**Hand-over after the visit to the walking laboratory**

The customer is a university group that studies how legs walk and builds its own rigs. It wants a two-legged walking robot that moves in one plane, held upright by the group's boom. One machine is needed this year, and no series is planned.

The group controls joint torque, not position. It must be able to measure the torque at both hips and both knees, and the drives must survive a misjudged step.

- Peak torque: 12 N m at each hip, 18 N m at each knee.
- Joint speed: 5 rad/s with the foot off the ground.
- Landing: 200 N straight up on one foot, reached forward in a normal step.
- Walking: steps of at least 250 mm, with the hips at least 500 mm above the floor.
- Mass: 10 kg. The boom adds its own inertia, so they care about this.
- Width: at most 750 mm, to pass along the test track.

What it has to fit:

- The boom ends in a plain 8 mm shaft that runs across the robot, parallel to the hip axis. The body must pitch freely on it.
- The amplifiers, computer and supplies stand beside the track: 48 V, four channels, each limited to 3.2 A. A stop button cuts the 48 V.
- An overhead line catches the robot when it falls. It needs somewhere to hook on.

The track is indoors and dry. Nobody stands inside the fence during a run. Students will take the machine apart often, with hand tools.

The budget is about 25,000 euros for parts and bought items. Processes and suppliers are open.

# The design

**What a step asks of the joints**

1. **Landing sets the knee.** I choose links of 295 and 305 mm and walk with the hips about 554 mm up. When the foot lands, the shank leans 34° and the ground contact lies 159 mm ahead of the knee: 200 N × 0.159 m = 31.8 N m. That is well above the 18 N m the knee must lift with, so the drive has to hold more than it can produce.

2. **The hip's travel follows from the lowest stance.** With the hips at 500 mm and a foot 125 mm behind, the thigh leans back about 46°. I allow 48° each way. The knee points backward and bends from -3 to 110°.

**Keeping the motors off the legs**

3. **All four motors ride on the body.** A knee motor on the thigh would save a rope stage, but it adds 0.9 kg to a leg of about 2 kg that must swing at 5 rad/s. Wire ropes carry the torque instead.

4. **The motors overhang sideways, along the joint axes.** Facing each other between the inner plates, two motors would need 2 × 139 = 278 mm, and the gap is 158. Motors set fore and aft would need bevel gears. Outboard, the width is 2 × 324 = 648 mm, inside the limit.

5. **The body is four 3 mm plates of 6061 aluminium.** Each thigh hangs on a pin across a 50 mm gap between two plates. Six M5 tie rods and twelve spacer tubes join them; the tubes' spigots sit in reamed holes and line up each pair. Every plate rises into a tower for the boom's shaft, 114 mm above the hips. Only the outer plates carry bearings for it; the inner guides leave 1 mm all round, so no third bearing has to line up.

**Measuring torque with springs**

6. **Springs stand between rope and link.** A load cell behind a stiff gear would also measure torque, but a landing would go straight into the teeth. Here each joint pulley turns freely and pulls two opposed spring packs. Linear potentiometers read their stretch.

7. **Each pack holds twelve extension springs.** A hip spring has 10.9 N/mm and both packs are stretched 2.8 mm at rest. At the stop one pack is slack and the other pulls 12 × 10.9 × 5.6 = 732 N; at 35 mm radius that is 26 N m. The left knee's 14.6 N/mm springs give 34 N m, above the 31.8 at touch-down. The right knee has softer, longer springs with twice the travel and the same 34 N m. Slotted acetal links end the travel.

**Ropes, drums and motors**

8. **Hip drive.** The motor gives 0.19 N m at 3.2 A. Through 74:1 at 75% and 2:1 in the rope, 0.19 × 74 × 0.75 × 2 = 21 N m. The knee's rope passes the hip on an idler and can load the thigh with half the knee torque, 9 N m. That leaves 12.

9. **Knee drive.** 0.19 × 66 × 0.75 × 2 = 18.8 N m before rope losses. Driven backward, gear friction helps: 0.19 × 66 / 0.75 × 2 = 33 N m, just above the 31.8 at touch-down. The drum then sees 15.9 N m; the coupling's spider is rated 16 and the gear head 30.

10. **Landing at the hip.** The force acts 154 mm ahead of the hip, 30.8 N m. The idler's rope takes 15.9 of this to the body, so the hip pulley sees about 15.

11. **Speed.** 0.19 / 3.2 = 0.059 N m/A, so 48 V allows about 808 rad/s unloaded: 808 / 148 = 5.5 rad/s at the hip and 808 / 132 = 6.1 at the knee. At the hip, a tenth more reduction would miss the speed, and less would miss the torque.

12. **Rope.** It is 1.6 mm stainless, breaking at 2.1 kN; its swaged balls hold 1.7 kN. The landing needs 31.8 / 0.035 = 909 N between strands. Drawn to 500 N, they carry about 955 and 45 N, so neither goes slack. Each drum is two halves: one keyed, the other turned with a spanner to tension the rope and then clamped.

**Legs that come apart**

13. **One drilled square tube serves thighs and shanks.** It is 25 mm wide with 1.9 mm walls in 6063. In bending, touch-down gives at most 31,800 × 12.5 / 9,710 = 41 MPa across the 11 mm holes. Milled cheeks and yokes, except the plain cheek at the foot, sit on hollow dowels round their screws, so the dowels carry torque and the screws only clamp.

14. **Pins and stops.** The 10 mm stainless pins are held by set screws. Polyurethane buffers stop the hip before the packs reach the spacer tubes; milled teeth stop the knee.

15. **Feet.** A crowned U of gum rubber is glued to a tongue on the shank. Its bend is hollow below the tongue, so the glued sides carry the landing.

**How the pieces are made**

At one machine, only the rubber foot earns a mould.

- Body plates: laser cut, then reamed, bored and tapped.
- Cheeks, yokes, blocks, flanges, plugs, bars and pack ends: milled 6061.
- Pulleys, drums, idlers, housings, spacers, the collars' rings: turned 6061, then milled or drilled as needed.
- Drum shafts: turned 7075, with ground seats. Pins and dowels: turned 303 stainless.
- Sensor arms, stop links and hip buffers: laser cut. Knee brackets: laser cut and bent 5052.
- Leg tubes: sawn, faced, drilled and reamed.
- Sensor board: FR4, etched and assembled.
- Bought: gearmotors, couplings, bearings, ropes, springs, potentiometers, connectors, rods, screws, set collars, and the gate's switch and reset button.

**Leads**

Motor leads run along the cases to one 8-way socket. Twelve potentiometers, four on joints and eight in packs, each have a plug on one board. A slack bight between the inner plates pays out the hip's swing. At the knee the leads are tied to the potentiometer's case, so nothing bends at its pins. Three thin wires at the towers carry no current.

**Assembly and service**

1. Press in the bearings; hook the rope balls into their wheels and pin them.
2. Fit out the inner plates and join them with the rods.
3. Build the packs and record force against travel.
4. Build each knee along its pin, from the outside inward, and add its spring rope.
5. Slide each leg onto its hip pin, then pulley, idler and outer cheek; add the hip's spring rope.
6. Fit the outer plates with their drives.
7. Wind on the drive ropes and tension them; tension them again after running in.
8. Lay the leads, zero the potentiometers and calibrate with weights.

The drum clamps are reached from above. Changing a hip pulley means taking off the outer plate.

**Check against the brief**

- Torque measured at hips and knees: a potentiometer in every pack; accuracy to be tested. The hip's packs read only their own pulley, so half the knee's torque, which the idler's rope carries, must be added with its sign.
- Dismantling with hand tools: met with keys, spanners, screwdrivers, a punch and cutters for the cable ties, except for pressed bearings, glued feet and the packs' glued lead bushes.
- Hip torque 12 N m: not shown, and to be tested. While the knee pulls fully, 21.1 - 9 leaves 12.1 before rope losses, and a loss above 0.4% would miss the 12.
- Knee torque 18 N m: 18.8 before rope losses, of which it can bear 4%; to be tested. The losses at both joints must first be worked out. If either joint falls short, the customer must be asked for more current at its amplifier.
- Joint speed 5 rad/s: to be tested for one joint at a time. Missed when hip and knee turn the same way at full speed: the knee drum needs 15 rad/s and has 808 / 66 = 12.2. A 53:1 gear would just do unloaded, but lifts only 15 N m and holds 0.19 × 53 / 0.75 × 2 = 27 at a landing. Does the customer need both at once? Then the amplifiers must give more than 3.2 A.
- Landing 200 N: missed if the full force lasts. Touch-down needs 31.8 N m, against 33 held and 34 at the springs' stop. But the springs then give by about 4° at the left knee and 8° at the right, and the shank leans further: at the left knee the lever grows to about 177 mm, or 35 N m. A short peak, and the foot's glue, are to be tested. A deeper crouch lengthens the lever too. The robot must walk taller, in steps nearer 250 mm, to land with a steeper shank; the height is to be worked out with the springs' give.
- Steps and hip height: met; 300 mm steps against 250, with the hips at about 554 mm against 500. The taller walk must keep its steps at 250 mm or more.
- Mass 10 kg: missed, at about 11.5 kg. Gearmotors are 3.6 kg of it. Will the customer take that? Losing 1.5 kg needs lighter gearmotors and a lighter frame.
- Width 750 mm: met, 648.
- Indoor, dry track: met; bare aluminium, shielded bearings and blackened screws suit it.
- Boom shaft: met for free pitch, with two 8 mm bearings. Nothing on the body holds it sideways, so two 8 mm set collars come with the robot. They go on the shaft just inside the outer plates, each with a ring 8 x 10.5 x 3.5 mm against its bearing's inner ring, and so press the bearings onto their shoulders.
- Supply: met for the motors, 48 V and 4 × 3.2 A. The sensor board also needs 12 V at 0.1 A, which the customer has to add.
- Catch line: missed. Each side has a wire strop looped round a spacer tube. It ends in a swaged eye 20 mm wide, since a hook finds no hold on a bare wire end. But the shock of a fall is not worked out, and each strop must be sized and pull-tested for it together with its spacer tube.
- Budget: not costed; quotes for all parts and bought items must be added up against the 25,000 euros before anything is ordered. Brushed catalogue gearmotors, potentiometers, shared tubes and shafts, and plain milled parts serve it.

Three more weak points remain. The ropes run unguarded, which relies on the fence. Students reach in to calibrate, so a switch on its gate opens the stop button's circuit and cuts the 48 V until it is reset from outside. The switch and its reset button come with the robot, and are fitted before it first gets 48 V, since it is calibrated before its first run. Weights are hung with the gate open and read with it shut, since only the motors hold the drums. There are no brakes, so the legs fold when power is cut and the line must catch the robot. The packs store little energy, so the controller must not drive a joint into its stop at speed. A misjudged step may do so too, so its shock on the gear heads must be worked out; above 30 N m they need slipping couplings.

What is still open is not in the model below, nor are the boom's collars with their rings, and the gate's switch with its reset button. Next:

1. Shock of a fall: size the strops and their spacer tubes for it and pull-test them; no release without this.
2. Taller walk, misjudged step and rope losses: work out all three before release.
3. Mass, and both joints at full speed: ask the customer, and release only with both answers, since either may change the gearmotors, and the second the amplifiers' limit too.

design.py (build123d, millimetres) builds the pieces and their assembly, and ends with product, the parts list, where each made piece names the folder of its shop programs. Its other words: bodies: what moves as one, the first standing still; joins: how the copies of a body hold; joints: a tree, each at 0 in the pose drawn; stops: copies that meet at the end of a range; couples: gears, screws, belts and cables; springs: their two ends; cables: drawn only; order: each copy with the way it comes from, and how far; show: about six seconds of the product at work; yearly: how many are made in a year; spec: the ratings, loads, sizes and flows of such a product; drives: what moves each axis; tools: tool points with their payload; balances: it walks, flies, swims or balances. Part 1 of 3:

FILE: design.py
"""A planar walker with two legs, whose hips and knees are pulled by ropes through packs of springs."""

import math
from collections import defaultdict, namedtuple

from build123d import *


# Skeleton. x runs along the joint axes, y forward, z up; "out" is the distance outward from a leg's plane.
THIGH = 295
SHANK = 305
LEG_X = 113
POSE = {"left": (-1, 35), "right": (-3, 71)}  # hip and knee angles
HIP_SWING = 48  # each way, to stops that act before the thigh packs meet the spacer tubes
KNEE_BEND = (-3, 110)  # from stop to stop

# Screws: pitch and clearance hole. Every screw and nut goes in with medium threadlocker.
PITCH = {3: 0.5, 4: 0.7, 5: 0.8, 6: 1}
CLEAR = {3: 3.2, 4: 4.3, 5: 5.3, 6: 6.4}
LEAD_IN = 0.3

# Ball bearings: bore, outside, width, top of the inner ring, bore of the outer ring and its shields
JOINT_BEARING = (10, 19, 5, 12.9, 13.4)  # 6800, static rating 0.84 kN
KNEE_PULLEY_BEARING = (10, 22, 6, 13.8, 14.4)  # 6900, static rating 1.27 kN
HIP_BEARING = KNEE_PULLEY_BEARING  # F6900, the same with a flange
HIP_BEARING_FLANGE = (25, 1.5)  # diameter, width
DRUM_BEARING = (12, 24, 6, 15.8, 16.4)  # 6901
PITCH_BEARING = (8, 16, 5, 10.6, 11)  # 688
SEAT_PRESS = 0.01  # M7 in aluminium
JOINT_SEAT, HIP_SEAT, DRUM_SEAT, PITCH_SEAT = (bearing[1] - SEAT_PRESS for bearing in (JOINT_BEARING, HIP_BEARING, DRUM_BEARING, PITCH_BEARING))
FLANGE_SEAT_D = HIP_BEARING_FLANGE[0] + 0.2
PILOT_PLAY = 0.03  # of a spigot in its reamed hole
JOINT_SHOULDER_D = 16.5
RING_FACE_D = 12.8  # what bears on a joint bearing's inner ring

# Body plates and rods
PLATE_T = 3
PLATE_L = 300
PLATE_H = 100
PLATE_CORNER = 2
TOWER_W = 100
TOWER_TOP = 146
INNER_X = 79  # inner face of an inner plate
SPACER_L = 50
SPACER_D = 10
SPACER_SPIGOT = (7, 2.5)  # its hole, length; the spigots line each pair of plates up
OUTER_X = INNER_X + PLATE_T + SPACER_L  # inner face of an outer plate
NOTCH_Y = 108
NOTCH_W = 32
NOTCH_H = 8
ROD_L = 300
FRAME_RODS = [(y, z) for y in (-140, 140) for z in (-39, 39)]
TOWER_RODS = [(y, 136) for y in (-41, 41)]
STAY_ROD = (-36, 38)
STAY_L = 175
NUT_H = {3: 2.4, 4: 3.2, 5: 4.7}
FLANGE_NUT = (8, 5, 11.8, 1)  # DIN 6923 M5: across flats, height, the flange's diameter and edge
SPARE_HOLES = [(y, STAY_ROD[1]) for y in (-14, 24)]
SPARE_SCREWS = [(y, STAY_ROD[1]) for y in (3, 42)]  # with washer and nut, in the right inner plate
WASHER = (CLEAR[4], 9, 0.8)  # ISO 7089 M4
SPARE_HOLE_D = 5
HIP_STOP = (12, 24, 6)  # wide, long, thick; two buffers on each plate, whose long sides the hip cheek beside them meets
HIP_STOP_AT = 64  # its middle, down the thigh
HIP_STOP_SCREW = 6  # to each end from its middle

# Tower blocks. The boom's 8 mm pitch shaft runs in the two outer ones, and passes clear through the guides on the inner plates.
PITCH_Z = 114
TOWER_BLOCK = 50
TOWER_BLOCK_T = 6
TOWER_BLOCK_BORE = 12
TOWER_POCKET = (32, 13, 5, 17)  # length between its ends' centres, width, depth, off the middle
GUIDE_POCKET = (32, 15, 5, 16)
TOWER_SCREW = 18
BOOM_HOLE_D = 19  # reamed, for the block's spigot
TOWER_SPIGOT = (BOOM_HOLE_D - PILOT_PLAY, 2.5)  # diameter, length
PITCH_HOLE_D = 10  # in the inner plates and their guides

# Pin blocks and joint pins
PIN_D = 10
PIN_PLAY = 0.02
PIN_BLOCK = (38, 20, 7.5)  # its screws end 0.5 inside the plate
PIN_BLOCK_SCREW = 13
PIN_GROOVE = (3.15, 9.4)  # width, diameter; takes a set screw's tip and its burr
PIN_SPIGOT_L = 3.35  # leaves the thigh 0.3 of side play
PIN_SPIGOT_HOLE = 13
STUB_D = 6
STUB_L = 16
HIP_PIN_L = OUTER_X + PLATE_T - INNER_X + 2 * PIN_BLOCK[2]
SHORT_SPACER_L = 1
SPACER_COLLAR = (16, 0.4)  # diameter, and how far the faces stand proud; it centres a spacer in its wheel
KNEE_PIN_BORE = 5
HIP_PIN_BORE = (6, 44)  # diameter, depth
KNEE_SPACER_L = (10.7, 6.2)  # inboard and outboard of the pulley, with 0.1 of play
SPACER_BORE = PIN_D + 0.1
SPACER_EDGE = 0.2
FINE_EDGE = 0.1

# Drives
DRIVE_Y = 118
DRIVE_SCREW = 20
DRIVE_HOLE_D = DRUM_BEARING[1] + 0.02  # bored; the bearing stands in it and so centres its housing or block
BEARING_IN_PLATE = 2
HOUSING_D = 50
HOUSING_L = 16
HOUSING_BORE = 21
ARC_POCKET = (18.5, 10, 32)  # round a drum bearing: radius, width, angle kept clear of each screw
POCKET_SKIN = 1.5
BLOCK = 56
BLOCK_L = 42
BLOCK_ROOM_D = 53
BLOCK_FLOOR = 7
BLOCK_THREAD = 10
BLOCK_POCKETS = (9, 27)  # in the corners: diameter, depth
BLOCK_HOLES = (3.2, 2, 4, 17.5)  # in its front and back: diameter, depth, from the plate, up and down
KEY_ACCESS_D = 8  # in its top, over the coupling's clamp screw
FLANGE_T = 8
FLANGE_SPIGOT_L = 1.5  # a hexagon key passes over it to the coupling's clamp screw
FLANGE_RECESS_D = 50
FLANGE_WEB = 4
FLANGE_SCREW = 22.5
FLANGE_COUNTERBORE = (7.5, 4.3)
MOTOR_STEPS = [(50, 68), (41, 113), (39, 139)]  # diameter, and where it ends behind the face
MOTOR_PILOT = (24, 3)
MOTOR_PCD = 34
MOTOR_SHAFT = (12, 19)
MOTOR_TERMINAL_AT = 122
MOTOR_PLUG = (12, 7, 7)  # long, wide, high
MOTOR_PLUG_NOSE = (7, 4, 5)
BANDS = [(50, 60), (41, 104)]  # diameter, middle behind the motor's face
BAND_WINDOWS = (12, -22, 168, 202)  # angles; the gear head's screws and the brush caps show through them
BAND_WINDOW_D = (5, 9)
BAND_W = 15
BAND_T = 0.8
SHAFT_D = 14
SHAFT_ENDS = (65, 156)
SHAFT_FLOAT = 0.6  # between its bearings, for the plates' tolerance
BEARING_FACES = (INNER_X + BEARING_IN_PLATE, OUTER_X + PLATE_T - BEARING_IN_PLATE)
SHAFT_BODY = (BEARING_FACES[0] + SHAFT_FLOAT / 2, BEARING_FACES[1] - SHAFT_FLOAT / 2)
DRUM_KEY = (5, 12, 3, 2.3)  # DIN 6885 B, which bears over its whole length: width, length, depth in the shaft and in the hub
HUB_KEY = (4, 12, 2.5, 1.8)  # DIN 6885 B
KEY_END_PLAY = 0.1
JAW_COUPLING = (32, 13, 11)  # diameter, length of a hub, gap between the hubs
JAW = (8.5, 50, 10)  # inner radius, angle, length
HUB_CLAMP = (10.5, 4, 1.5)  # its M4 screw's distance from the axis, the screw's seat over the slit's middle, the slit; at 4 N m it holds 14 N m beside the key
JAW_COUPLING_X = 143
HUB_KEY_X = JAW_COUPLING_X + JAW_COUPLING[1] / 2
MOTOR_X = OUTER_X + PLATE_T + BLOCK_L + FLANGE_T
MOTOR_KEY_AT = MOTOR_X - HUB_KEY_X - JAW_COUPLING[1] - JAW_COUPLING[2]

# Ropes and their wheels
ROPE_D = 1.6
BALL_D = 4.8  # swaged on the rope
BALL_POCKET_D = 5
END_KEEPER = (2, 6, 46)  # ISO 8752 pin across the pocket of an end ball: diameter, length, angle off the ball's way out
PULLEY_KEEPER = (1, 6, 57)  # across a pulley's pocket, and over its rope
KEEPER_PLAY = 0.05
ROPE_TENSION = {"hip": 400, "knee": 500}  # N; both strands stay taut until the packs reach their stops
RAMP = (9, 75)  # radius and angle of the curve that leads a rope's end from the groove down to its ball
RAMP_CUT = (25, 1.8, 15, 70)  # the disc cutter's diameter and width, and the angles from the ball between which it runs
ROPE_TURNS = {"hip": 2, "idler": 3, "knee": 2}  # on a drum or idler; 240 degrees or more of each end never unwind
TURNBUCKLE = (4.5, 36, 160)  # diameter, length, place down the thigh
CHEEK_RIM = 3  # how far a flange stands above the rope's centre
PULLEY_R = 35
PULLEY_W = 12
PULLEY_GROOVE = 2
PULLEY_GROOVE_AT = 2.25
KNEE_WINDOWS = [(10, 19, [90]), (3, 14, [0, 45])]  # diameter, distance from the axis, angles
HIP_WINDOWS = [(19, 22.5, range(0, 360, 60))]
SPRING_BALL_AT = 90  # angles from the front at which the ropes' balls sit in a pulley
DRIVE_BALL_AT = {"hip": -30, "knee": 210}
IDLER_ENDS_AT = {-1: 270, 1: 90}  # by groove, with the knee at mid-travel
DRUM_END_AT = 180  # opposite the key or the slit
HIP_PULLEY_OUT = -17.5
KNEE_PULLEY_OUT = PULLEY_GROOVE_AT
DRUM_R = 17.5
DRUM_HALF = (6.6, 4.2)  # a drum is two halves, each with one end of the rope: width, and its share of the groove
KEYED_L = DRUM_KEY[1]
KEYED_HUB = (26, KEYED_L - DRUM_HALF[0])  # diameter, length
CLAMP_HUB = (29, 24, 14)  # long, across the flats for a spanner, high
CLAMP_SCREW = 11.5  # from the axis; M6 at 9 N m holds 33 N m on the degreased shaft, twice the rope's greatest pull
CLAMP_SLITS = (3, 1.5)  # along and across the axis
IDLER_W = 21.7  # leaves 0.3 of play between the thigh's bearings
IDLER_BEARINGS = 2  # in each face
IDLER_OUT = HIP_PULLEY_OUT + PULLEY_W / 2 + SHORT_SPACER_L + IDLER_W / 2
IDLER_GROOVE = 7  # four turns side by side
IDLER_GROOVE_AT = 4.85
ROPE_X = {"hip": LEG_X + HIP_PULLEY_OUT - PULLEY_GROOVE_AT, "knee": LEG_X + IDLER_OUT - IDLER_GROOVE_AT}
HIP_DRUM_OUT = 1.4  # off its rope's plane, so that its hub clears the inner plate
DRUM_X = {"hip": ROPE_X["hip"] + HIP_DRUM_OUT, "knee": ROPE_X["knee"]}
DRUM_KEY_X = {"hip": DRUM_X["hip"] - KEYED_L / 2, "knee": DRUM_X["knee"] + KEYED_L / 2}

# Leg tubes; places along a link are measured down from its upper joint
TUBE = 25
TUBE_STOCK = (25.4, 2.1)  # 1 in tube and its wall; all four sides are faced
TUBE_BORE = TUBE_STOCK[0] - 2 * TUBE_STOCK[1]
TUBE_START = 43
TUBE_END = THIGH - TUBE_START
LIGHT_D = 11
LIGHT_PITCH = 14
LIGHT_AT = [86 + k * LIGHT_PITCH for k in range(10)]
SMALL_AT = [a + LIGHT_PITCH / 2 for a in LIGHT_AT[:-1]]
SMALL_OFF = 8
PLUG = 20.8
PLUG_L = 34
PLUG_WAIST = (11, 3, 4.5)  # width, land at each end, radius
PLUG_HOLES = (6, 15, 28)  # from the tube's end
PLUG_BOLT = (6, 21.5)  # to each side, and from the tube's end
HIP_SCREWS = [TUBE_START + h for h in PLUG_HOLES[1:]]
KNEE_SCREWS = [TUBE_START + h for h in PLUG_HOLES[::2]]  # from the knee, up and down
LOW_SCREWS = [THIGH - k for k in KNEE_SCREWS]
DOWEL_HOLE = (6, 2.5)  # reamed: diameter, depth in a cheek or yoke
DOWEL = (5.99, 4)  # hollow, round a screw
ROPE_NOTCH = (8, 3)  # width and depth, where the shank's rope passes the thigh's end at full bend

# Cheeks and yokes
CHEEK_L = TUBE_START + PLUG_L
CHEEK_R = 16
HIP_CHEEK_T = 6
HIP_STEP = (12, 53, 8)  # height, start, chamfer that clears the rope
HIP_CHEEK_HOLES = (4, 8.5, 64.5)  # diameter, to each side, along
SINK_D = 9.2  # for ISO 10642 M4
SINK_BELOW = 0.1  # its head, under the face
KNEE_CHEEK_T = 8
KNEE_GAP = 0.5
KNEE_PLAY = 0.2
SHANK_CHEEK_TOP = (13, 7)  # height over the knee, chamfer
SHANK_STEP = KNEE_CHEEK_T + KNEE_GAP
CHEEK_POCKET = (21, 12)  # between a knee cheek's screws, on the tube's side: across, along
CHEEK_POCKET_FLOOR = 2
STOP_RIB = (8, 18.5, 5)  # inside a shank cheek: width, start below the knee, root radius
STOP_TOOTH = (25, 6, 2.5)  # on a thigh's cheek, for the rib to meet: reach, width of its tip, root radius
TOOTH_BLEND = 30  # where the front tooth runs into the strap, above the knee
YOKE_ARM = 12
YOKE_WAIST = 50  # above the knee
YOKE_THREAD = 14
THIGH_PACK_AT = 223
THIGH_PACK_Y = 45
PACK_LEAN = math.degrees(math.asin((THIGH_PACK_Y - PULLEY_R) / THIGH_PACK_AT))  # puts a thigh pack in line with its rope
THIGH_PACK_OUT = -(TUBE + KNEE_CHEEK_T) / 2
SHANK_PACK_AT = 248
SHANK_PACK_Y = PULLEY_R
SHANK_YOKE = (216, 236, 264, 16)  # top, shoulder, bottom, half width at the bottom
POST_D = 11
POST_ARM = 12
FOOT_CHEEK_T = 6
FOOT_CHEEK_HOLES = [(5, 0, 235), (5, 0, 257)] + [(4, y, at) for y in (-8, 8) for at in (230, 240, 252, 260)]
INSIDE_R = 7

# Feet
FOOT_T = 8
FOOT_EDGE = 5  # it is crowned, and this thick at its edges
FOOT_W = 46
FOOT_TOE_W = 24
FOOT_TOP = 262
FOOT_TAPER = 6  # where it begins to narrow, above the bend
FOOT_SCALLOP = 4
FOOT_CORNER = 4
FOOT_R = PLUG / 2
FOOT_AT = SHANK - FOOT_R - FOOT_T  # centre of the bend
HOLDER_END = 285
HOLDER_HOLES = (12, (260, 275))

# Spring packs; heights are over the screw in the base's lug
PACK_W = 44
PACK_T = 17
PACK_SLOT = 7
LUG = (10, 8, 6)  # thick, wide, below its screw
BASE_BOTTOM = 7
BASE_FLOOR = 14
HOOK_Z = 40
HOOK_EDGE = 4
HOOK_PITCH = 9
HOOKS = [k * HOOK_PITCH for k in range(-2, 3)]
BASE_SCREWS = (10.5, 18)
CLIP_HOLE_Y = 17
HEAD_ROOF = 7  # heights on the head are over its row of hooks
HEAD_TOP = 15
HEAD_SCREW = 11
CLEVIS = (9, 12, 12)  # thick, wide, high
CLEVIS_SLOT = (2.5, 10)
CLEVIS_PIN = 22
PACK_SPAN = {"short": 28, "long": 46}  # between the hooks' screws, as fitted
SPRING_TRAVEL = {"short": 2.8, "long": 5.5}  # each way, and the stretch at rest
# A hip's packs pull 370 N at rest and reach their stops at 26 N m; a knee's pull 490 N and reach them at 34 N m, above a landing's 32.
SPRINGS = {"short": ("short", 6.5, 1.2, 13), "stiff": ("short", 6.8, 1.3, 12), "long": ("long", 6.8, 1.3, 23.5)}  # its pack, outside; wire and turns
KNEE_SPRINGS = {"left": "stiff", "right": "long"}
STOP_LINK = (9, 6, CLEAR[4])  # wide, thick, its hole and slot
STOP_LINK_GAP = 0.3  # under the roof
GAUGE_STROKE = 13
GAUGE_D = 6  # linear potentiometer
GAUGE_Z = (8, 42)
GAUGE_ROD_D = 3
GAUGE_ROD_TOP = 12
GAUGE_SEAT_D = GAUGE_D + 0.1
ROD_SEAT = (GAUGE_ROD_D + 0.1, GAUGE_ROD_TOP + 2)  # diameter, top
WIPER = (3, 4, 10, 25)  # thick, wide, long, its middle's height
EYE_L = 36  # an eye turnbuckle, which sets the packs' stretch
EYE_BARREL = (4.5, 12, 28)  # across flats; from and to, over the eye
EYE_T = 2.3

# Cross bars, sensor arms and potentiometers
BAR = (6, 25)  # thick, high
BAR_Y = (TUBE + BAR[0]) / 2
BAR_END_SCREW = 7
BAR_THREAD = 9
THIGH_BAR = (128.5, -73, 19)  # along the link, inner end, outer end
SHANK_BAR = (59.5, -62, 50)
THIGH_BAR_BOLT = SMALL_AT[2]
ARM_T = 5
ARM_W = 25
ARM_CHAMFER = 7
POT_D = 22
POT_L = 13
POT_PIN_PITCH = 4
POT_FRONT_L = 6
POT_BUSH = (9.5, 8)  # 3/8 in bush
POT_SHAFT_L = 20
POT_HOLE_D = 9.7
COUPLING = (14, 18)
COUPLING_SCREW = 6.2
HIP_COUPLING_OUT = -58
KNEE_COUPLING_OUT = -48
BRACKET_T = 1.5
BRACKET_R = 1.5
BRACKET_W = 16
BRACKET = (56, 24, -7, 17.5)  # top, web and bottom over the knee; offset
BRACKET_STUB_L = 8

# Wiring
BOARD = (62, 68, 1.6)
BOARD_Y = 57
BOARD_HOLES = [(y, z) for y in (-26, 26) for z in (-29, 29)]
BOARD_SPACER = 6  # the board's screws end 0.6 inside the plate
BOARD_SOCKETS = {side: [(y, z) for z in rows for y in (-17, -7.5, 2)] for side, rows in (("left", (12.5, 6)), ("right", (25.5, 19)))}
SOCKET = (7.9, 4.5, 6)  # JST PH, 3 ways
PLUG_TOP = 8
TETHER_SOCKET = (37.4, 5.75, 7)  # JST XH, 14 ways
TETHER_AT = (0, -23)
POWER_BODY = (18, 26, 12)
POWER_SOCKET = (61, 42, 5)  # place of its ear on the plate, screws to each side
TOWER_CLIP = (13, 12, 1.4, 5.3, 14.5, 20.5)  # bundle, width, thickness, hole, axis to screw, axis to end
LEG_CLIP = (12, 10, 1.2, 4.4, 14, 19)
LEAD_CLIP = (4, 8, 1.2, 3.4, 8, 12)
CLIP_BUSH_BORE = 6  # grips the knee's three leads in the clip on the thigh's pack
CLIP_GAP = 0.2
HARNESS_POST = (6, 50, 10, -28)  # diameter, length, stud, x of its tie
MOTOR_TIE_AT = 22  # behind the motor's face
ROD_TIE_X = 45
TOWER_CLIPS = [[(-71, 1), (-27, -1), (16, -1)], [(27, 1), (48, 1)]]  # on each tower rod: x, side of the loop
ARM_CLIP_AT = {"left": -BAR_END_SCREW, "right": BAR_END_SCREW}  # the screw that holds a hip arm's clip
TIES_AT = {"hip": (30, 46), "knee": (28, 40)}  # down the sensor arms
POT_TIE = (8, 45)  # on a knee's potentiometer: behind its seat, and the leads' angle from the front
SHANK_TIES_AT = (SMALL_AT[1], SMALL_AT[4])
LEAD_BUSH = (PACK_SLOT + 0.6, 8)  # diameter, length; glued in the slot, which squeezes it onto the lead
LEAD_ENTRY = BASE_FLOOR + PACK_SLOT / 2
STROP_X = 115
STROP = (38, 36, 10)  # from the tube to the ferrule, ferrule, wire above it
STROP_EYE = (10.8, 20, 25, 12)  # for the catch line's hook: radius of its wire, lean and length of its strands, ferrule
LEAD_D = 2.8
LEAD_COLOURS = ("#f4ead8", "#e2a486", "white", "#e9c9a8", "white", "#f4ead8")
MOTOR_LEAD_D = 3.5
SPARE_LEAD_D = 1.5

# Gait: the toe's distance ahead of the hip and its height, at even steps of time
GAIT = [(170, 2), (95, 2), (20, 2), (-55, 2), (-130, 2), (-40, 70), (60, 135), (220, 55)]
GAIT_SECONDS = 2.8

BOTTOM = (Align.CENTER, Align.CENTER, Align.MIN)
TOP = (Align.CENTER, Align.CENTER, Align.MAX)
X, Y, Z = (1, 0, 0), (0, 1, 0), (0, 0, 1)
NX, NY, NZ = (-1, 0, 0), (0, -1, 0), (0, 0, -1)


# ---------------------------------------------------------------- features


def polar(r, angle):
    return r * math.cos(math.radians(angle)), r * math.sin(math.radians(angle))


def cross(a):
    return [(-a, 0), (a, 0)]


def square(a):
    return [(x, y) for x in (-a, a) for y in (-a, a)]


def both_sides(points):
    """The corners of an outline that is symmetric about its upright axis, from those on its right."""
    return [*points, *((-x, y) for x, y in reversed(points))]


def hole(mouths, way, d, depth, lead=0):
    """Plain holes from their mouths along way, with a lead-in."""
    with Locations(*(Plane(origin=m, z_dir=way) for m in mouths)):
        Cylinder(d / 2, depth, align=BOTTOM, mode=Mode.SUBTRACT)
        if lead:
            Cone(d / 2 + lead, d / 2, lead, align=BOTTOM, mode=Mode.SUBTRACT)


def tapped(mouths, way, d, depth):
    """Blind threads, with the tap drill three pitches deeper."""
    hole(mouths, way, d, depth)
    hole(mouths, way, d - PITCH[d], depth + 3 * PITCH[d])


def seat(at, z, way, thickness):
    """A joint bearing's seat, with its shoulder."""
    hole([(*at, z)], way, JOINT_SEAT, JOINT_BEARING[2], LEAD_IN)
    hole([(*at, z)], way, JOINT_SHOULDER_D, thickness)


def section(points):
    """Half the section of a turned piece, from (radius, z) corners."""
    with BuildSketch(Plane.XZ) as sketch:
        with BuildLine():
            Polyline(*points, close=True)
        make_face()
    return sketch.sketch


def ring_profile(bore, outside, length, edge=LEAD_IN):
    a, b = bore / 2, outside / 2
    return [(a + edge, 0), (b - edge, 0), (b, edge), (b, length - edge), (b - edge, length), (a + edge, length), (a, length - edge), (a, edge)]


def arc_pockets():
    """Two lightening pockets round a drum's bearing, between the screws."""
    r, width, clear = ARC_POCKET
    with BuildSketch() as sketch:
        for start in (clear, 180 + clear):
            SlotArc(CenterArc((0, 0), r, start, 180 - 2 * clear, mode=Mode.PRIVATE), width)
    return sketch.sketch


def pocket_pair(length, width, _, off):
    with BuildSketch() as sketch:
        with GridLocations(0, 2 * off, 1, 2):
            SlotCenterToCenter(length, width)
    return sketch.sketch


def keyway_in_shaft(key, shaft_d, z):
    with BuildSketch(Plane(origin=(shaft_d / 2 - key[2], 0, z), x_dir=Z, z_dir=X)) as sketch:
        SlotCenterToCenter(key[1] + KEY_END_PLAY, key[0])
    return sketch.sketch


def keyway_in_hub(key, bore):
    with BuildSketch() as sketch:
        Rectangle(bore / 2 + key[3], key[0], align=(Align.MIN, Align.CENTER))
    return sketch.sketch


# ---------------------------------------------------------------- body


def plate_outline():
    """An inverted T; the notch in front is for the thigh's cross bar."""
    l, h, w = PLATE_L / 2, PLATE_H / 2, TOWER_W / 2
    notch = [(NOTCH_Y - NOTCH_W / 2, -h), (NOTCH_Y, NOTCH_H - h), (NOTCH_Y + NOTCH_W / 2, -h)]
    with BuildSketch() as sketch:
        Polygon((-l, -h), *notch, (l, -h), (l, h), (w, h), (w, TOWER_TOP), (-w, TOWER_TOP), (-w, h), (-l, h), align=None)
        fillet(sketch.vertices(), PLATE_CORNER)
    return sketch.sketch


def hip_stop_point(way, along=0):
    """A point on a hip stop's middle line; way: 1 in front, -1 behind."""
    p = Vector(polar(HIP_STOP_AT + along, HIP_SWING - 90)) + Vector(polar((TUBE + HIP_STOP[0]) / 2, HIP_SWING))
    return way * p.X, p.Y


def plate_fits(outer):
    """Reamed and bored holes (x, y, d) of a body plate."""
    fits = [(*p, SPACER_SPIGOT[0]) for p in FRAME_RODS + TOWER_RODS] + [(0, 0, PIN_SPIGOT_HOLE)] + [(*p, DRIVE_HOLE_D) for p in cross(DRIVE_Y)]
    return fits + [(0, PITCH_Z, BOOM_HOLE_D)] if outer else fits


def plate_holes(outer):
    """Plain and tapped holes (x, y, d) of a body plate, besides its fits."""
    cut = [(y + a, 0, CLEAR[5 if outer else 4]) for y, _ in cross(DRIVE_Y) for a, _ in cross(DRIVE_SCREW)]
    cut += [(0, PITCH_Z + dz, CLEAR[4]) for dz, _ in cross(TOWER_SCREW)]
    threads = [(*p, 3) for p in cross(PIN_BLOCK_SCREW)] + [(*hip_stop_point(way, a), 4) for way in (-1, 1) for a, _ in cross(HIP_STOP_SCREW)]
    if outer:
        threads += [(POWER_SOCKET[0] + y, POWER_SOCKET[1], 3) for y, _ in cross(POWER_SOCKET[2])]
        threads += [(y, PITCH_Z, 4) for y, _ in cross(TOWER_SCREW)]
    else:
        cut += [(0, PITCH_Z, PITCH_HOLE_D), (*STAY_ROD, CLEAR[5])] + [(*p, SPARE_HOLE_D) for p in SPARE_HOLES] + [(*p, CLEAR[4]) for p in SPARE_SCREWS]
        threads += [(BOARD_Y + y, z, 3) for y, z in BOARD_HOLES]
    return cut, threads


def body_plate(outer):
    cut, threads = plate_holes(outer)
    with BuildPart() as plate:
        extrude(plate_outline(), PLATE_T, dir=Z)
        for x, y, d in plate_fits(outer) + cut + threads:
            hole([(x, y, 0)], Z, d, PLATE_T)
    return plate.part


def make_outer_plate():
    return body_plate(True)


def make_inner_plate():
    return body_plate(False)


def ring(bore, outside, length, edge=LEAD_IN):
    with BuildPart() as part:
        revolve(section(ring_profile(bore, outside, length, edge)), Axis.Z)
    return part.part


def stepped_profile(bore, end_d, end_l, d, length, edge):
    """A ring that is thinner at both ends; its body lies between z = 0 and length."""
    a, b, c = bore / 2, end_d / 2, d / 2
    low = [(a, edge - end_l), (a + edge, -end_l), (b - edge, -end_l), (b, edge - end_l), (b, 0), (c - edge, 0), (c, edge)]
    return [*low, *((r, length - z) for r, z in reversed(low))]


def spacer_tube_profile():
    return stepped_profile(CLEAR[5], SPACER_SPIGOT[0] - PILOT_PLAY, SPACER_SPIGOT[1], SPACER_D, SPACER_L, LEAD_IN)


def make_spacer_tube():
    with BuildPart() as tube:
        revolve(section(spacer_tube_profile()), Axis.Z)
    return tube.part


def hip_stop_outline():
    with BuildSketch() as sketch:
        RectangleRounded(*HIP_STOP[:2], PLATE_CORNER)
    return sketch.sketch


def make_hip_stop():
    with BuildPart() as stop:
        extrude(hip_stop_outline(), HIP_STOP[2], dir=Z)
        hole([(0, y, 0) for y, _ in cross(HIP_STOP_SCREW)], Z, CLEAR[4], HIP_STOP[2])
    return stop.part


def make_tower_block():
    """Its spigot centres the boom's bearing in the outer plate."""
    d, length = TOWER_SPIGOT
    with BuildPart() as block:
        Box(TOWER_BLOCK, TOWER_BLOCK, TOWER_BLOCK_T, align=TOP)
        Cylinder(d / 2, length, align=BOTTOM)
        chamfer(block.edges().group_by(Axis.Z)[-1], LEAD_IN)
        hole([(0, 0, length)], NZ, PITCH_SEAT, length + PITCH_BEARING[2], LEAD_IN)
        hole([(0, 0, 0)], NZ, TOWER_BLOCK_BORE, TOWER_BLOCK_T)
        hole([(*p, 0) for p in cross(TOWER_SCREW)], NZ, CLEAR[4], TOWER_BLOCK_T)
        extrude(pocket_pair(*TOWER_POCKET), TOWER_POCKET[2], dir=NZ, mode=Mode.SUBTRACT)
    return block.part


def make_tower_guide():
    """It leads the boom's shaft to the far bearing, and leaves it 1 mm of room all round."""
    with BuildPart() as guide:
        Box(TOWER_BLOCK, TOWER_BLOCK, TOWER_BLOCK_T, align=TOP)
        hole([(0, 0, 0)], NZ, PITCH_HOLE_D, TOWER_BLOCK_T, LEAD_IN)
        hole([(0, 0, -TOWER_BLOCK_T)], Z, PITCH_HOLE_D, 1, LEAD_IN)
        hole([(*p, 0) for p in cross(TOWER_SCREW)], NZ, CLEAR[4], TOWER_BLOCK_T)
        extrude(pocket_pair(*GUIDE_POCKET), GUIDE_POCKET[2], dir=NZ, mode=Mode.SUBTRACT)
    return guide.part


PIN_SPIGOT_D = PIN_SPIGOT_HOLE - PILOT_PLAY


def make_pin_block():
    """Its spigot centres it in the plate, and bears on the inner ring of the thigh's bearing."""
    w, h, t = PIN_BLOCK
    with BuildPart() as block:
        Box(w, h, t, align=TOP)
        Cylinder(PIN_SPIGOT_D / 2, PIN_SPIGOT_L, align=BOTTOM)
        chamfer(block.edges().group_by(Axis.Z)[-1], LEAD_IN)
        hole([(0, 0, PIN_SPIGOT_L)], NZ, PIN_D, t + PIN_SPIGOT_L, LEAD_IN)
        hole([(0, 0, -t)], Z, PIN_D, 1, LEAD_IN)
        hole([(*p, 0) for p in cross(PIN_BLOCK_SCREW)], NZ, CLEAR[3], t)
        hole([(0, -h / 2, -t / 2)], Y, 3, h / 2)
    return block.part


# ---------------------------------------------------------------- drives


def housing_profile():
    depth, e = DRUM_BEARING[2] - BEARING_IN_PLATE, LEAD_IN
    a, b, c = HOUSING_BORE / 2, DRUM_SEAT / 2, HOUSING_D / 2
    return [(a + e, -HOUSING_L), (c - e, -HOUSING_L), (c, e - HOUSING_L), (c, -e), (c - e, 0), (b + e, 0), (b, -e), (b, -depth), (a, -depth), (a, e - HOUSING_L)]


def make_bearing_housing():
    with BuildPart() as housing:
        revolve(section(housing_profile()), Axis.Z)
        hole([(*p, 0) for p in cross(DRIVE_SCREW)], NZ, CLEAR[4], HOUSING_L)
        extrude(arc_pockets(), HOUSING_L - POCKET_SKIN, dir=NZ, mode=Mode.SUBTRACT)
    return housing.part


KEY_ACCESS = (-HUB_CLAMP[0], BLOCK / 2, HUB_KEY_X - OUTER_X - PLATE_T)


def block_holes(side):
    """Mouths of the two small holes in a motor block's front or back."""
    return [(side * BLOCK / 2, y, BLOCK_HOLES[2]) for y, _ in cross(BLOCK_HOLES[3])]


def make_motor_block():
    with BuildPart() as block:
        Box(BLOCK, BLOCK, BLOCK_L, align=BOTTOM)
        hole([(0, 0, 0)], Z, DRUM_SEAT, DRUM_BEARING[2] - BEARING_IN_PLATE, LEAD_IN)
        hole([(0, 0, 0)], Z, HOUSING_BORE, BLOCK_L)
        hole([(0, 0, BLOCK_L)], NZ, BLOCK_ROOM_D, BLOCK_L - BLOCK_FLOOR, LEAD_IN)
        hole([(*p, 0) for p in cross(DRIVE_SCREW)], Z, 5, BLOCK_FLOOR)
        tapped([(*p, BLOCK_L) for p in square(FLANGE_SCREW)], NZ, 4, BLOCK_THREAD)
        hole([(*p, 0) for p in square(FLANGE_SCREW)], Z, *BLOCK_POCKETS)
        extrude(arc_pockets(), BLOCK_FLOOR - POCKET_SKIN, dir=Z, mode=Mode.SUBTRACT)
        for side in (1, -1):
            hole(block_holes(side), (-side, 0, 0), *BLOCK_HOLES[:2])
        hole([KEY_ACCESS], NY, KEY_ACCESS_D, BLOCK / 2)
    return block.part


MOTOR_HOLES = [polar(MOTOR_PCD / 2, 45 + 90 * k) for k in range(4)]
FLANGE_SPIGOT_D = BLOCK_ROOM_D - 0.1
FLANGE_BORE = MOTOR_PILOT[0] + 0.1


def make_motor_flange():
    with BuildPart() as flange:
        Box(BLOCK, BLOCK, FLANGE_T, align=TOP)
        Cylinder(FLANGE_SPIGOT_D / 2, FLANGE_SPIGOT_L, align=BOTTOM)
        hole([(0, 0, FLANGE_WEB - FLANGE_T)], Z, FLANGE_RECESS_D, FLANGE_T)
        hole([(0, 0, -FLANGE_T)], Z, FLANGE_BORE, FLANGE_WEB, LEAD_IN)
        hole([(*p, -FLANGE_T) for p in MOTOR_HOLES + square(FLANGE_SCREW)], Z, CLEAR[4], FLANGE_T + FLANGE_SPIGOT_L)
        hole([(*p, FLANGE_WEB - FLANGE_T) for p in MOTOR_HOLES], NZ, CLEAR[4], FLANGE_WEB, (SINK_D - CLEAR[4]) / 2)
        hole([(*p, -FLANGE_T) for p in square(FLANGE_SCREW)], Z, *FLANGE_COUNTERBORE)
    return flange.part


def shaft_profile():
    """z is the distance from the robot's middle."""
    (a, d), (b, c), e = SHAFT_ENDS, SHAFT_BODY, 0.5
    r, big = (DRUM_BEARING[0] - PIN_PLAY / 2) / 2, (SHAFT_D - PIN_PLAY) / 2
    return [(0, a), (r - e, a), (r, a + e), (r, b), (big - LEAD_IN, b), (big, b + LEAD_IN), (big, c - LEAD_IN), (big - LEAD_IN, c), (r, c), (r, d - e), (r - e, d), (0, d)]


SHAFT_KEYS = [*((DRUM_KEY, SHAFT_D, x) for x in DRUM_KEY_X.values()), (HUB_KEY, DRUM_BEARING[0], HUB_KEY_X)]


def make_drum_shaft():
    """Hips and knees share it, so it has a keyway for either drum."""
    with BuildPart() as shaft:
        revolve(section(shaft_profile()), Axis.Z)
        for key in SHAFT_KEYS:
            extrude(keyway_in_shaft(*key), SHAFT_D, dir=X, mode=Mode.SUBTRACT)
    return shaft.part


def grooves(pitch_r, middles, width):
    """Corners of rope grooves in a rim, going up."""
    rim, floor = pitch_r + CHEEK_RIM, pitch_r - ROPE_D / 2
    return [p for z in middles for p in ((rim, z - width / 2), (floor, z - width / 2), (floor, z + width / 2), (rim, z + width / 2))]


def drum_profile(hub_d, hub_l):
    """Half a drum, from the face at which the halves meet: groove, flange and hub."""
    (w, groove), e = DRUM_HALF, LEAD_IN
    a, hub, floor, rim, end = SHAFT_D / 2, hub_d / 2, DRUM_R - ROPE_D / 2, DRUM_R + CHEEK_RIM, w + hub_l
    flange = [(rim - e, groove), (rim, groove + e)] + ([(rim, w - e), (rim - e, w), (hub, w)] if hub < rim else [])
    return [(a + e, 0), (floor - FINE_EDGE, 0), (floor, FINE_EDGE), (floor, groove), *flange, (hub, end - e), (hub - e, end), (a + e, end), (a, end - e), (a, e)]


DRILL_POINT = 0.3 * BALL_POCKET_D
BALL_SEAT = 0.59 * BALL_D  # from a ball's centre to the drill's point, in which it lies
LANE_W = RAMP_CUT[1]
DRUM_END = (DRUM_END_AT, 1, DRUM_HALF[1] - LANE_W / 2)
IDLER_ENDS = {face: [(at, hand, face * IDLER_GROOVE_AT + hand * (IDLER_GROOVE - LANE_W) / 2) for hand in (1, -1)] for face, at in IDLER_ENDS_AT.items()}


def ramp_centre(at, hand, z):
    """A rope's end is hooked in from the rim, at one wall of the groove, and winds toward the other.
    at: the way that its pocket opens; hand: 1 if the rope leaves counter-clockwise; z: its lane."""
    return Vector(*polar(DRUM_R - RAMP[0], at + hand * RAMP[1]), z)


Ball = namedtuple("Ball", "centre out reach keeper keeper_at")  # out: the way out of its pocket; reach: how far that is


def kept_ball(centre, at, reach, keeper, side):
    """A rope's ball, with the pin that stands across its way out, on this side of the pocket."""
    d, _, angle = keeper
    return Ball(centre, Vector(polar(1, at)), reach, keeper, centre + Vector(polar((BALL_D + d) / 2 + KEEPER_PLAY, at + side * angle)))


def end_ball(at, hand, z):
    return kept_ball(ramp_centre(at, hand, z) + Vector(polar(RAMP[0], at)), at, RAMP[0], END_KEEPER, -hand)


def pulley_ball(at, z):
    return kept_ball(Vector(*polar(PULLEY_R, at), z), at, CHEEK_RIM, PULLEY_KEEPER, 1)


def ball_pocket(ball):
    """Mouth, way and depth of the hole."""
    return ball.centre + ball.out * ball.reach, -ball.out, ball.reach + BALL_SEAT - DRILL_POINT


def drill_pocket(ball, low, high):
    """The keeper's hole runs through the wheel, from low to high, so that a punch drives the pin out again."""
    mouth, way, depth = ball_pocket(ball)
    hole([(ball.keeper_at.X, ball.keeper_at.Y, low)], Z, ball.keeper[0], high - low)
    hole([mouth], way, BALL_POCKET_D, depth)
    with Locations(Plane(origin=mouth, z_dir=way).offset(depth)):
        Cone(BALL_POCKET_D / 2, 0, DRILL_POINT, align=BOTTOM, mode=Mode.SUBTRACT)


def ramp_outline(at, hand, z):
    disc, _, start, end = RAMP_CUT
    with BuildSketch() as sketch:
        SlotArc(CenterArc((0, 0), RAMP[0] + (disc - ROPE_D) / 2, at + hand * start, hand * (end - start), mode=Mode.PRIVATE), disc)
    return Pos(ramp_centre(at, hand, z - LANE_W / 2)) * sketch.sketch


def make_drum():
    """The half of a drum that is keyed to the shaft. Its one rope end always presses the same flank of the key."""
    with BuildPart() as drum:
        revolve(section(drum_profile(*KEYED_HUB)), Axis.Z)
        extrude(keyway_in_hub(DRUM_KEY, SHAFT_D), KEYED_L, dir=Z, mode=Mode.SUBTRACT)
        hole([(0, KEYED_HUB[0] / 2, KEYED_L - KEYED_HUB[1] / 2)], NY, 3, KEYED_HUB[0] / 2)
        extrude(ramp_outline(*DRUM_END), LANE_W, dir=Z, mode=Mode.SUBTRACT)
        drill_pocket(end_ball(*DRUM_END), 0, DRUM_HALF[0])
    return drum.part


CLAMP_L = DRUM_HALF[0] + CLAMP_HUB[2]
CLAMP_TURNED = (2 * (DRUM_R + CHEEK_RIM), CLAMP_HUB[2])
CLAMP_SCREW_Z = (DRUM_HALF[0] + CLAMP_SLITS[1] + CLAMP_L) / 2


def clamp_hub_outline():
    length, flats, _ = CLAMP_HUB
    with BuildSketch() as sketch:
        with Locations(((length - flats) / 2, 0)):
            Rectangle(length, flats)
    return sketch.sketch


def make_drum_clamp():
    """The other half. A spanner on its hub winds the rope taut; then its screw, which is reached from above, clamps it on the shaft."""
    (length, flats, high), (along, across) = CLAMP_HUB, CLAMP_SLITS
    with BuildPart() as clamp:
        revolve(section(drum_profile(*CLAMP_TURNED)), Axis.Z)
        with BuildSketch(Plane.XY.offset(DRUM_HALF[0])):
            Circle(length)
            add(clamp_hub_outline(), mode=Mode.SUBTRACT)
            Rectangle(length, along, align=(Align.MIN, Align.CENTER))
        extrude(amount=high, mode=Mode.SUBTRACT)
        with Locations((length / 2, 0, DRUM_HALF[0])):
            Box(length, flats, across, align=BOTTOM, mode=Mode.SUBTRACT)
        hole([(CLAMP_SCREW, 0, CLAMP_SCREW_Z)], Y, CLEAR[6], flats / 2)
        hole([(CLAMP_SCREW, 0, CLAMP_SCREW_Z)], NY, 6, flats / 2)
        extrude(ramp_outline(*DRUM_END), LANE_W, dir=Z, mode=Mode.SUBTRACT)
        drill_pocket(end_ball(*DRUM_END), 0, DRUM_HALF[0])
    return clamp.part


def wheel_profile(pitch_r, width, groove_at, groove, bearing, shoulder):
    """A wheel with two grooves, a bearing seat in each face, and a shoulder between the seats."""
    a, b, rim, w, e = JOINT_SHOULDER_D / 2, (bearing[1] - SEAT_PRESS) / 2, pitch_r + CHEEK_RIM, width / 2, LEAD_IN
    bore = [(b + e, w), (b, w - e), (b, shoulder / 2), (a, shoulder / 2)]
    return [(rim - e, -w), (rim, e - w), *grooves(pitch_r, (-groove_at, groove_at), groove), (rim, w - e), (rim - e, w), *bore, *((r, -z) for r, z in reversed(bore))]


PULLEY_SHOULDER = PULLEY_W - 2 * JOINT_BEARING[2]  # the knee pulley's wider bearings stand proud of its faces
IDLER_SHOULDER = IDLER_W - 2 * IDLER_BEARINGS * JOINT_BEARING[2]
HIP_PULLEY, KNEE_PULLEY = ((PULLEY_R, PULLEY_W, PULLEY_GROOVE_AT, PULLEY_GROOVE, bearing, PULLEY_SHOULDER) for bearing in (JOINT_BEARING, KNEE_PULLEY_BEARING))
IDLER = (DRUM_R, IDLER_W, IDLER_GROOVE_AT, IDLER_GROOVE, JOINT_BEARING, IDLER_SHOULDER)
IDLER_BALLS = [end_ball(*end) for ends in IDLER_ENDS.values() for end in ends]
SPRING_BALL = pulley_ball(SPRING_BALL_AT, -PULLEY_GROOVE_AT)
PULLEY_BALLS = [SPRING_BALL, *(pulley_ball(at, PULLEY_GROOVE_AT) for at in DRIVE_BALL_AT.values())]  # left and right legs share a pulley, so the drive rope has two pockets


def pulley(sizes, windows):
    with BuildPart() as part:
        revolve(section(wheel_profile(*sizes)), Axis.Z)
        for d, r, angles in windows:
            hole([(*polar(r, a), -PULLEY_W / 2) for a in angles], Z, d, PULLEY_W)
        for ball in PULLEY_BALLS:
            drill_pocket(ball, -PULLEY_W / 2, PULLEY_W / 2)
    return part.part


def make_hip_pulley():
    return pulley(HIP_PULLEY, HIP_WINDOWS)


def make_knee_pulley():
    return pulley(KNEE_PULLEY, KNEE_WINDOWS)


def make_idler():
    """The rope from the drum ends in one groove, and that to the knee in the other."""
    with BuildPart() as idler:
        revolve(section(wheel_profile(*IDLER)), Axis.Z)
        for ends in IDLER_ENDS.values():
            for end in ends:
                extrude(ramp_outline(*end), LANE_W, dir=Z, mode=Mode.SUBTRACT)
        for ball in IDLER_BALLS:
            drill_pocket(ball, -IDLER_W / 2, IDLER_W / 2)
    return idler.part


KNEE_PIN_L = TUBE + 2 * (SHANK_STEP + KNEE_CHEEK_T)


def pin_profile(length, stub=0):
    r, s, e = (PIN_D - PIN_PLAY) / 2, (STUB_D - PIN_PLAY) / 2, 0.5
    tip = [(0, -stub), (s - e, -stub), (s, e - stub), (s, 0)] if stub else [(0, 0)]
    return [*tip, (r - e, 0), (r, e), (r, length - e), (r - e, length), (0, length)]


HIP_PIN_GROOVES = (PIN_BLOCK[2] / 2, HIP_PIN_L - PIN_BLOCK[2] / 2)
KNEE_PIN_GROOVES = (KNEE_CHEEK_T / 2, KNEE_PIN_L - KNEE_CHEEK_T / 2)


def joint_pin(length, stub, grooves_at, bore):
    with BuildPart() as pin:
        revolve(section(pin_profile(length, stub)), Axis.Z)
        hole([(0, 0, length)], NZ, *bore)
        with BuildSketch(Plane.XZ):
            with Locations(*((PIN_GROOVE[1] / 2, z) for z in grooves_at)):
                Rectangle(PIN_D, PIN_GROOVE[0], align=(Align.MIN, Align.CENTER))
        revolve(axis=Axis.Z, mode=Mode.SUBTRACT)
    return pin.part


def make_hip_pin():
    """The stub takes the potentiometer's coupling."""
    return joint_pin(HIP_PIN_L, STUB_L, HIP_PIN_GROOVES, HIP_PIN_BORE)


def make_knee_pin():
    return joint_pin(KNEE_PIN_L, 0, KNEE_PIN_GROOVES, (KNEE_PIN_BORE, KNEE_PIN_L))


def make_yoke_dowel():
    """Two of them locate a yoke or a cheek on its tube, and take its torque into the tube's wall."""
    return ring(CLEAR[4], *DOWEL, FINE_EDGE)


def make_short_spacer():
    return ring(SPACER_BORE, RING_FACE_D, SHORT_SPACER_L, FINE_EDGE)

def wheel_spacer_profile(shoulder):
    """It lies between the inner rings of a wheel's bearings."""
    d, proud = SPACER_COLLAR
    return stepped_profile(SPACER_BORE, RING_FACE_D, proud, d, shoulder - 2 * proud, FINE_EDGE)


def wheel_spacer(shoulder):
    with BuildPart() as spacer:
        revolve(section(wheel_spacer_profile(shoulder)), Axis.Z)
    return spacer.part


def make_pulley_spacer():
    return wheel_spacer(PULLEY_SHOULDER)


def make_idler_spacer():
    return wheel_spacer(IDLER_SHOULDER)


def make_inner_knee_spacer():
    return ring(SPACER_BORE, RING_FACE_D, KNEE_SPACER_L[0], SPACER_EDGE)


def make_outer_knee_spacer():
    return ring(SPACER_BORE, RING_FACE_D, KNEE_SPACER_L[1], SPACER_EDGE)


# ---------------------------------------------------------------- legs


DOWELS_AT = [TUBE_START + h for h in PLUG_HOLES] + LOW_SCREWS
ROPE_NOTCH_AT = TUBE_END + ROPE_NOTCH[0] / 2 - ROPE_NOTCH[1]


def tube_holes():
    """Holes (across, along, d) in the tube's side faces, and in its front and back."""
    every = [(0, a, LIGHT_D) for a in LIGHT_AT] + [(c, a, CLEAR[3]) for a in SMALL_AT for c in (-SMALL_OFF, SMALL_OFF)]
    sides = [(0, a, DOWEL_HOLE[0]) for a in DOWELS_AT]
    front = [(c, TUBE_START + PLUG_BOLT[1], CLEAR[3]) for c in (-PLUG_BOLT[0], PLUG_BOLT[0])]
    return every + sides, every + front


def make_leg_tube():
    """Thighs and shanks share it; its origin is the link's upper joint."""
    sides, front = tube_holes()
    with BuildPart() as tube:
        with BuildSketch(Plane.XY.offset(-TUBE_END)):
            Rectangle(TUBE, TUBE)
            Rectangle(TUBE_BORE, TUBE_BORE, mode=Mode.SUBTRACT)
        extrude(amount=TUBE_END - TUBE_START)
        for plane, holes in ((Plane.YZ, sides), (Plane.XZ, front)):
            with BuildSketch(plane):
                for across, along, d in holes:
                    with Locations((across, -along)):
                        Circle(d / 2)
            extrude(amount=TUBE, both=True, mode=Mode.SUBTRACT)
        hole([(0, 0, -ROPE_NOTCH_AT)], Y, ROPE_NOTCH[0], TUBE)
    return tube.part


def waisted(top, bottom):
    """A bar that fits the tube at its ends, with a lead-in, and is slim between them."""
    (waist, land, r), w = PLUG_WAIST, PLUG / 2
    side = [(w - 1, bottom), (w, bottom + 1), (w, bottom + land), (waist / 2, bottom + land), (waist / 2, top - land), (w, top - land), (w, top - 1), (w - 1, top)]
    with BuildSketch() as sketch:
        Polygon(*both_sides(side), align=None)
        fillet([v for v in sketch.vertices() if abs(v.X) < waist / 2 + 0.1], r)
    return sketch.sketch


def plug_outline():
    return waisted(0, -PLUG_L)


def make_tube_plug():
    with BuildPart() as plug:
        extrude(plug_outline(), PLUG / 2, both=True)
        hole([(0, -h, PLUG / 2) for h in PLUG_HOLES], NZ, 4, PLUG)
        hole([(-PLUG / 2, -PLUG_BOLT[1], z) for z, _ in cross(PLUG_BOLT[0])], X, CLEAR[3], PLUG)
    return plug.part


def holder_outline():
    with BuildSketch() as sketch:
        add(waisted(PLUG_L - TUBE_END, -TUBE_END))
        with Locations((0, 1 - TUBE_END)):
            Rectangle(PLUG, HOLDER_END - TUBE_END + 1, align=(Align.CENTER, Align.MAX))
        chamfer(sketch.vertices().group_by(Axis.Y)[0], 3)
    return sketch.sketch


def make_foot_holder():
    """A long plug, whose tongue stands in the foot."""
    with BuildPart() as holder:
        extrude(holder_outline(), PLUG / 2, both=True)
        hole([(0, -a, PLUG / 2) for a in LOW_SCREWS], NZ, 4, PLUG)
        hole([(-PLUG / 2, -a, 0) for a in HOLDER_HOLES[1]], X, HOLDER_HOLES[0], PLUG)
    return holder.part


def cheek_outline(way):
    """A strap with a round eye at the joint; way: 1 up, -1 down."""
    with BuildSketch() as sketch:
        Circle(CHEEK_R)
        with Locations((0, way * CHEEK_L / 2)):
            Rectangle(TUBE, CHEEK_L)
        fillet(sketch.vertices().filter_by_position(Axis.Y, *sorted((way, way * CHEEK_R))), CHEEK_R)
    return sketch.sketch


def hip_step_outline():
    _, start, c = HIP_STEP
    with BuildSketch() as sketch:
        Polygon(*both_sides([(TUBE / 2, -CHEEK_L), (TUBE / 2, -start - c), (TUBE / 2 - c, -start)]), align=None)
    return sketch.sketch


def hip_cheek(step):
    """The face at z = 0 looks at the body plate."""
    d, off, at = HIP_CHEEK_HOLES
    with BuildPart() as cheek:
        extrude(cheek_outline(-1), HIP_CHEEK_T, dir=NZ)
        if step:
            extrude(hip_step_outline(), HIP_CHEEK_T + step, dir=NZ)
        hole([(0, 0, 0)], NZ, FLANGE_SEAT_D, HIP_BEARING_FLANGE[1])
        hole([(0, 0, -HIP_BEARING_FLANGE[1])], NZ, HIP_SEAT, HIP_CHEEK_T, LEAD_IN)
        hole([(0, -a, 0) for a in HIP_SCREWS], NZ, CLEAR[4], HIP_CHEEK_T + step, (SINK_D - CLEAR[4]) / 2)
        hole([(0, -a, -HIP_CHEEK_T - step) for a in HIP_SCREWS], Z, *DOWEL_HOLE)
        hole([(x, -at, 0) for x, _ in cross(off)], NZ, d, HIP_CHEEK_T + step)
    return cheek.part


def make_outer_hip_cheek():
    return hip_cheek(0)


def make_inner_hip_cheek():
    """Its step makes room for the hip pulley."""
    return hip_cheek(HIP_STEP[0])


YOKE_SCREW_Z = THIGH - THIGH_PACK_AT


def yoke_end(way, up=0):
    """A point on the leaning end of an arm, and the way that its thread runs."""
    c, s = polar(1, PACK_LEAN)
    return (way * (THIGH_PACK_Y - LUG[1] / 2 * c - up * s), YOKE_SCREW_Z - LUG[1] / 2 * s + up * c), (-way * c, -s, 0)


def stop_tooth(angle, way):
    """Corners of the tooth on whose face the shank's rib lies at this knee angle; way: 1 in front, -1 behind."""
    (reach, tip, _), flank = STOP_TOOTH, STOP_RIB[0] / 2
    at = lambda along, off: tuple(Vector(polar(along, angle - 90)) + Vector(polar(way * off, angle)))[:2]
    corners = [at(0, flank), at(reach, flank), at(reach, flank + tip), (TUBE / 2, TOOTH_BLEND) if way > 0 else at(0, CHEEK_R)]
    return corners[::way]


def thigh_cheek_outline(yoke, hand, root=STOP_TOOTH[2]):
    """A strap with the knee's two stops at its eye; hand: 1 if x points forward."""
    low, top = (yoke_end(1, up)[0] for up, _ in cross(YOKE_ARM / 2))
    rear, front = (stop_tooth(angle, way) for angle, way in zip(KNEE_BEND, (-1, 1)))
    with BuildSketch() as sketch:
        Circle(CHEEK_R)
        Rectangle(TUBE, CHEEK_L, align=(Align.CENTER, Align.MIN))
        for corners in (rear, front):
            Polygon(*corners, align=None)
        nearest = lambda p: sketch.vertices().sort_by_distance((*p, 0))[0]
        fillet(nearest((-CHEEK_R, CHEEK_R / 2)), CHEEK_R)
        fillet([nearest(front[-1]), nearest((-CHEEK_R, -CHEEK_R / 2))], INSIDE_R)
        fillet([nearest(polar(CHEEK_R, angle - 90)) for angle in KNEE_BEND], root)
        if yoke:
            Polygon(*both_sides([(TUBE / 2, YOKE_WAIST - 4), (low[0] - 7, low[1]), low, top, (TUBE / 2, CHEEK_L)]), align=None)
            fillet([v for v in sketch.vertices() if YOKE_WAIST - 5 < v.Y < low[1] + 1 and abs(v.X) < low[0] - 1], INSIDE_R)
        if hand < 0:
            mirror(about=Plane.YZ, mode=Mode.REPLACE)
    return sketch.sketch


CHEEK_POCKET_AT = sum(KNEE_SCREWS) / 2


def cheek_pocket(way, floor):
    """way: 1 above the knee, -1 below."""
    with BuildSketch(Plane.XY.offset(floor)) as sketch:
        with Locations((0, way * CHEEK_POCKET_AT)):
            SlotOverall(*CHEEK_POCKET)
    return sketch.sketch


def thigh_cheek(yoke, hand):
    """The inner one is a yoke, whose arms carry the hip's two packs."""
    with BuildPart() as cheek:
        extrude(thigh_cheek_outline(yoke, hand), KNEE_CHEEK_T, dir=NZ)
        seat((0, 0), 0, NZ, KNEE_CHEEK_T)
        hole([(0, a, 0) for a in KNEE_SCREWS], NZ, CLEAR[4], KNEE_CHEEK_T)
        hole([(0, a, -KNEE_CHEEK_T) for a in KNEE_SCREWS], Z, *DOWEL_HOLE)
        extrude(cheek_pocket(1, -CHEEK_POCKET_FLOOR), KNEE_CHEEK_T, dir=NZ, mode=Mode.SUBTRACT)
        if yoke:
            for mouth, way in map(yoke_end, (-1, 1)):
                tapped([(*mouth, -KNEE_CHEEK_T / 2)], way, 5, YOKE_THREAD)
    return cheek.part


def make_left_thigh_cheek():
    return thigh_cheek(False, -1)


def make_right_thigh_cheek():
    return thigh_cheek(False, 1)


def make_left_thigh_yoke():
    return thigh_cheek(True, 1)


def make_right_thigh_yoke():
    return thigh_cheek(True, -1)


def shank_cheek_outline():
    top, c = SHANK_CHEEK_TOP
    with BuildSketch() as sketch:
        Polygon(*both_sides([(TUBE / 2, -CHEEK_L), (TUBE / 2, top - c), (TUBE / 2 - c, top)]), align=None)
    return sketch.sketch


def shank_step_outline():
    """The step, and the rib that runs on from it to the stops on the thigh."""
    width, start, root = STOP_RIB
    with BuildSketch() as sketch:
        Polygon(*both_sides([(TUBE / 2, -CHEEK_L), (TUBE / 2, -TUBE_START), (width / 2, -TUBE_START), (width / 2, -start)]), align=None)
        fillet([v for v in sketch.vertices() if abs(v.X) < width and v.Y < -start - 1], root)
    return sketch.sketch


SHANK_BOSS_H = KNEE_GAP - KNEE_PLAY / 2


def make_shank_cheek():
    """Its step lies on the tube, and its boss at the inner ring of the thigh's bearing."""
    with BuildPart() as cheek:
        extrude(shank_cheek_outline(), KNEE_CHEEK_T, dir=NZ)
        extrude(shank_step_outline(), SHANK_STEP, dir=Z)
        Cylinder(RING_FACE_D / 2, SHANK_BOSS_H, align=BOTTOM)
        hole([(0, 0, SHANK_BOSS_H)], NZ, PIN_D, KNEE_CHEEK_T + SHANK_BOSS_H, LEAD_IN)
        hole([(0, 0, -KNEE_CHEEK_T)], Z, PIN_D, 1, LEAD_IN)
        hole([(0, -a, -KNEE_CHEEK_T) for a in KNEE_SCREWS], Z, CLEAR[4], KNEE_CHEEK_T + SHANK_STEP)
        hole([(0, -a, SHANK_STEP) for a in KNEE_SCREWS], NZ, *DOWEL_HOLE)
        extrude(cheek_pocket(-1, CHEEK_POCKET_FLOOR - KNEE_CHEEK_T), KNEE_CHEEK_T + SHANK_STEP, dir=Z, mode=Mode.SUBTRACT)
        hole([(0, SHANK_CHEEK_TOP[0], -KNEE_CHEEK_T / 2)], NY, 3, SHANK_CHEEK_TOP[0])
    return cheek.part


POST_H = (TUBE - LUG[1]) / 2
POSTS = [(y, -SHANK_PACK_AT) for y, _ in cross(SHANK_PACK_Y)]


def shank_yoke_outline():
    top, shoulder, bottom, half = SHANK_YOKE
    arm, r = SHANK_PACK_AT - POST_ARM / 2, POST_ARM / 2
    with BuildSketch() as sketch:
        Polygon(*both_sides([(half, -bottom), (SHANK_PACK_Y + r, -arm - POST_ARM), (SHANK_PACK_Y + r, -arm), (TUBE - 2, -arm), (TUBE / 2, -shoulder), (TUBE / 2, -top)]), align=None)
        fillet([v for v in sketch.vertices() if -arm - 1 < v.Y < 1 - shoulder and abs(v.X) < SHANK_PACK_Y], INSIDE_R)
    return sketch.sketch


def make_shank_yoke():
    """Its two posts carry the knee's packs in the leg's plane."""
    with BuildPart() as yoke:
        extrude(shank_yoke_outline(), KNEE_CHEEK_T, dir=NZ)
        with Locations(*POSTS):
            Cylinder(POST_D / 2, POST_H, align=BOTTOM)
        hole([(*p, POST_H) for p in POSTS], NZ, 5, POST_H + KNEE_CHEEK_T)
        hole([(0, -a, 0) for a in LOW_SCREWS], NZ, CLEAR[4], KNEE_CHEEK_T)
        hole([(0, -a, 0) for a in LOW_SCREWS], NZ, *DOWEL_HOLE)
    return yoke.part


def foot_cheek_outline():
    top, bottom = TUBE_END - PLUG_L, SHANK_YOKE[2]
    with BuildSketch() as sketch:
        with Locations((0, -(top + bottom) / 2)):
            Rectangle(TUBE, bottom - top)
    return sketch.sketch


def make_foot_cheek():
    with BuildPart() as cheek:
        extrude(foot_cheek_outline(), FOOT_CHEEK_T, dir=NZ)
        for d, x, at in FOOT_CHEEK_HOLES + [(CLEAR[4], 0, a) for a in LOW_SCREWS]:
            hole([(x, -at, 0)], NZ, d, FOOT_CHEEK_T)
    return cheek.part
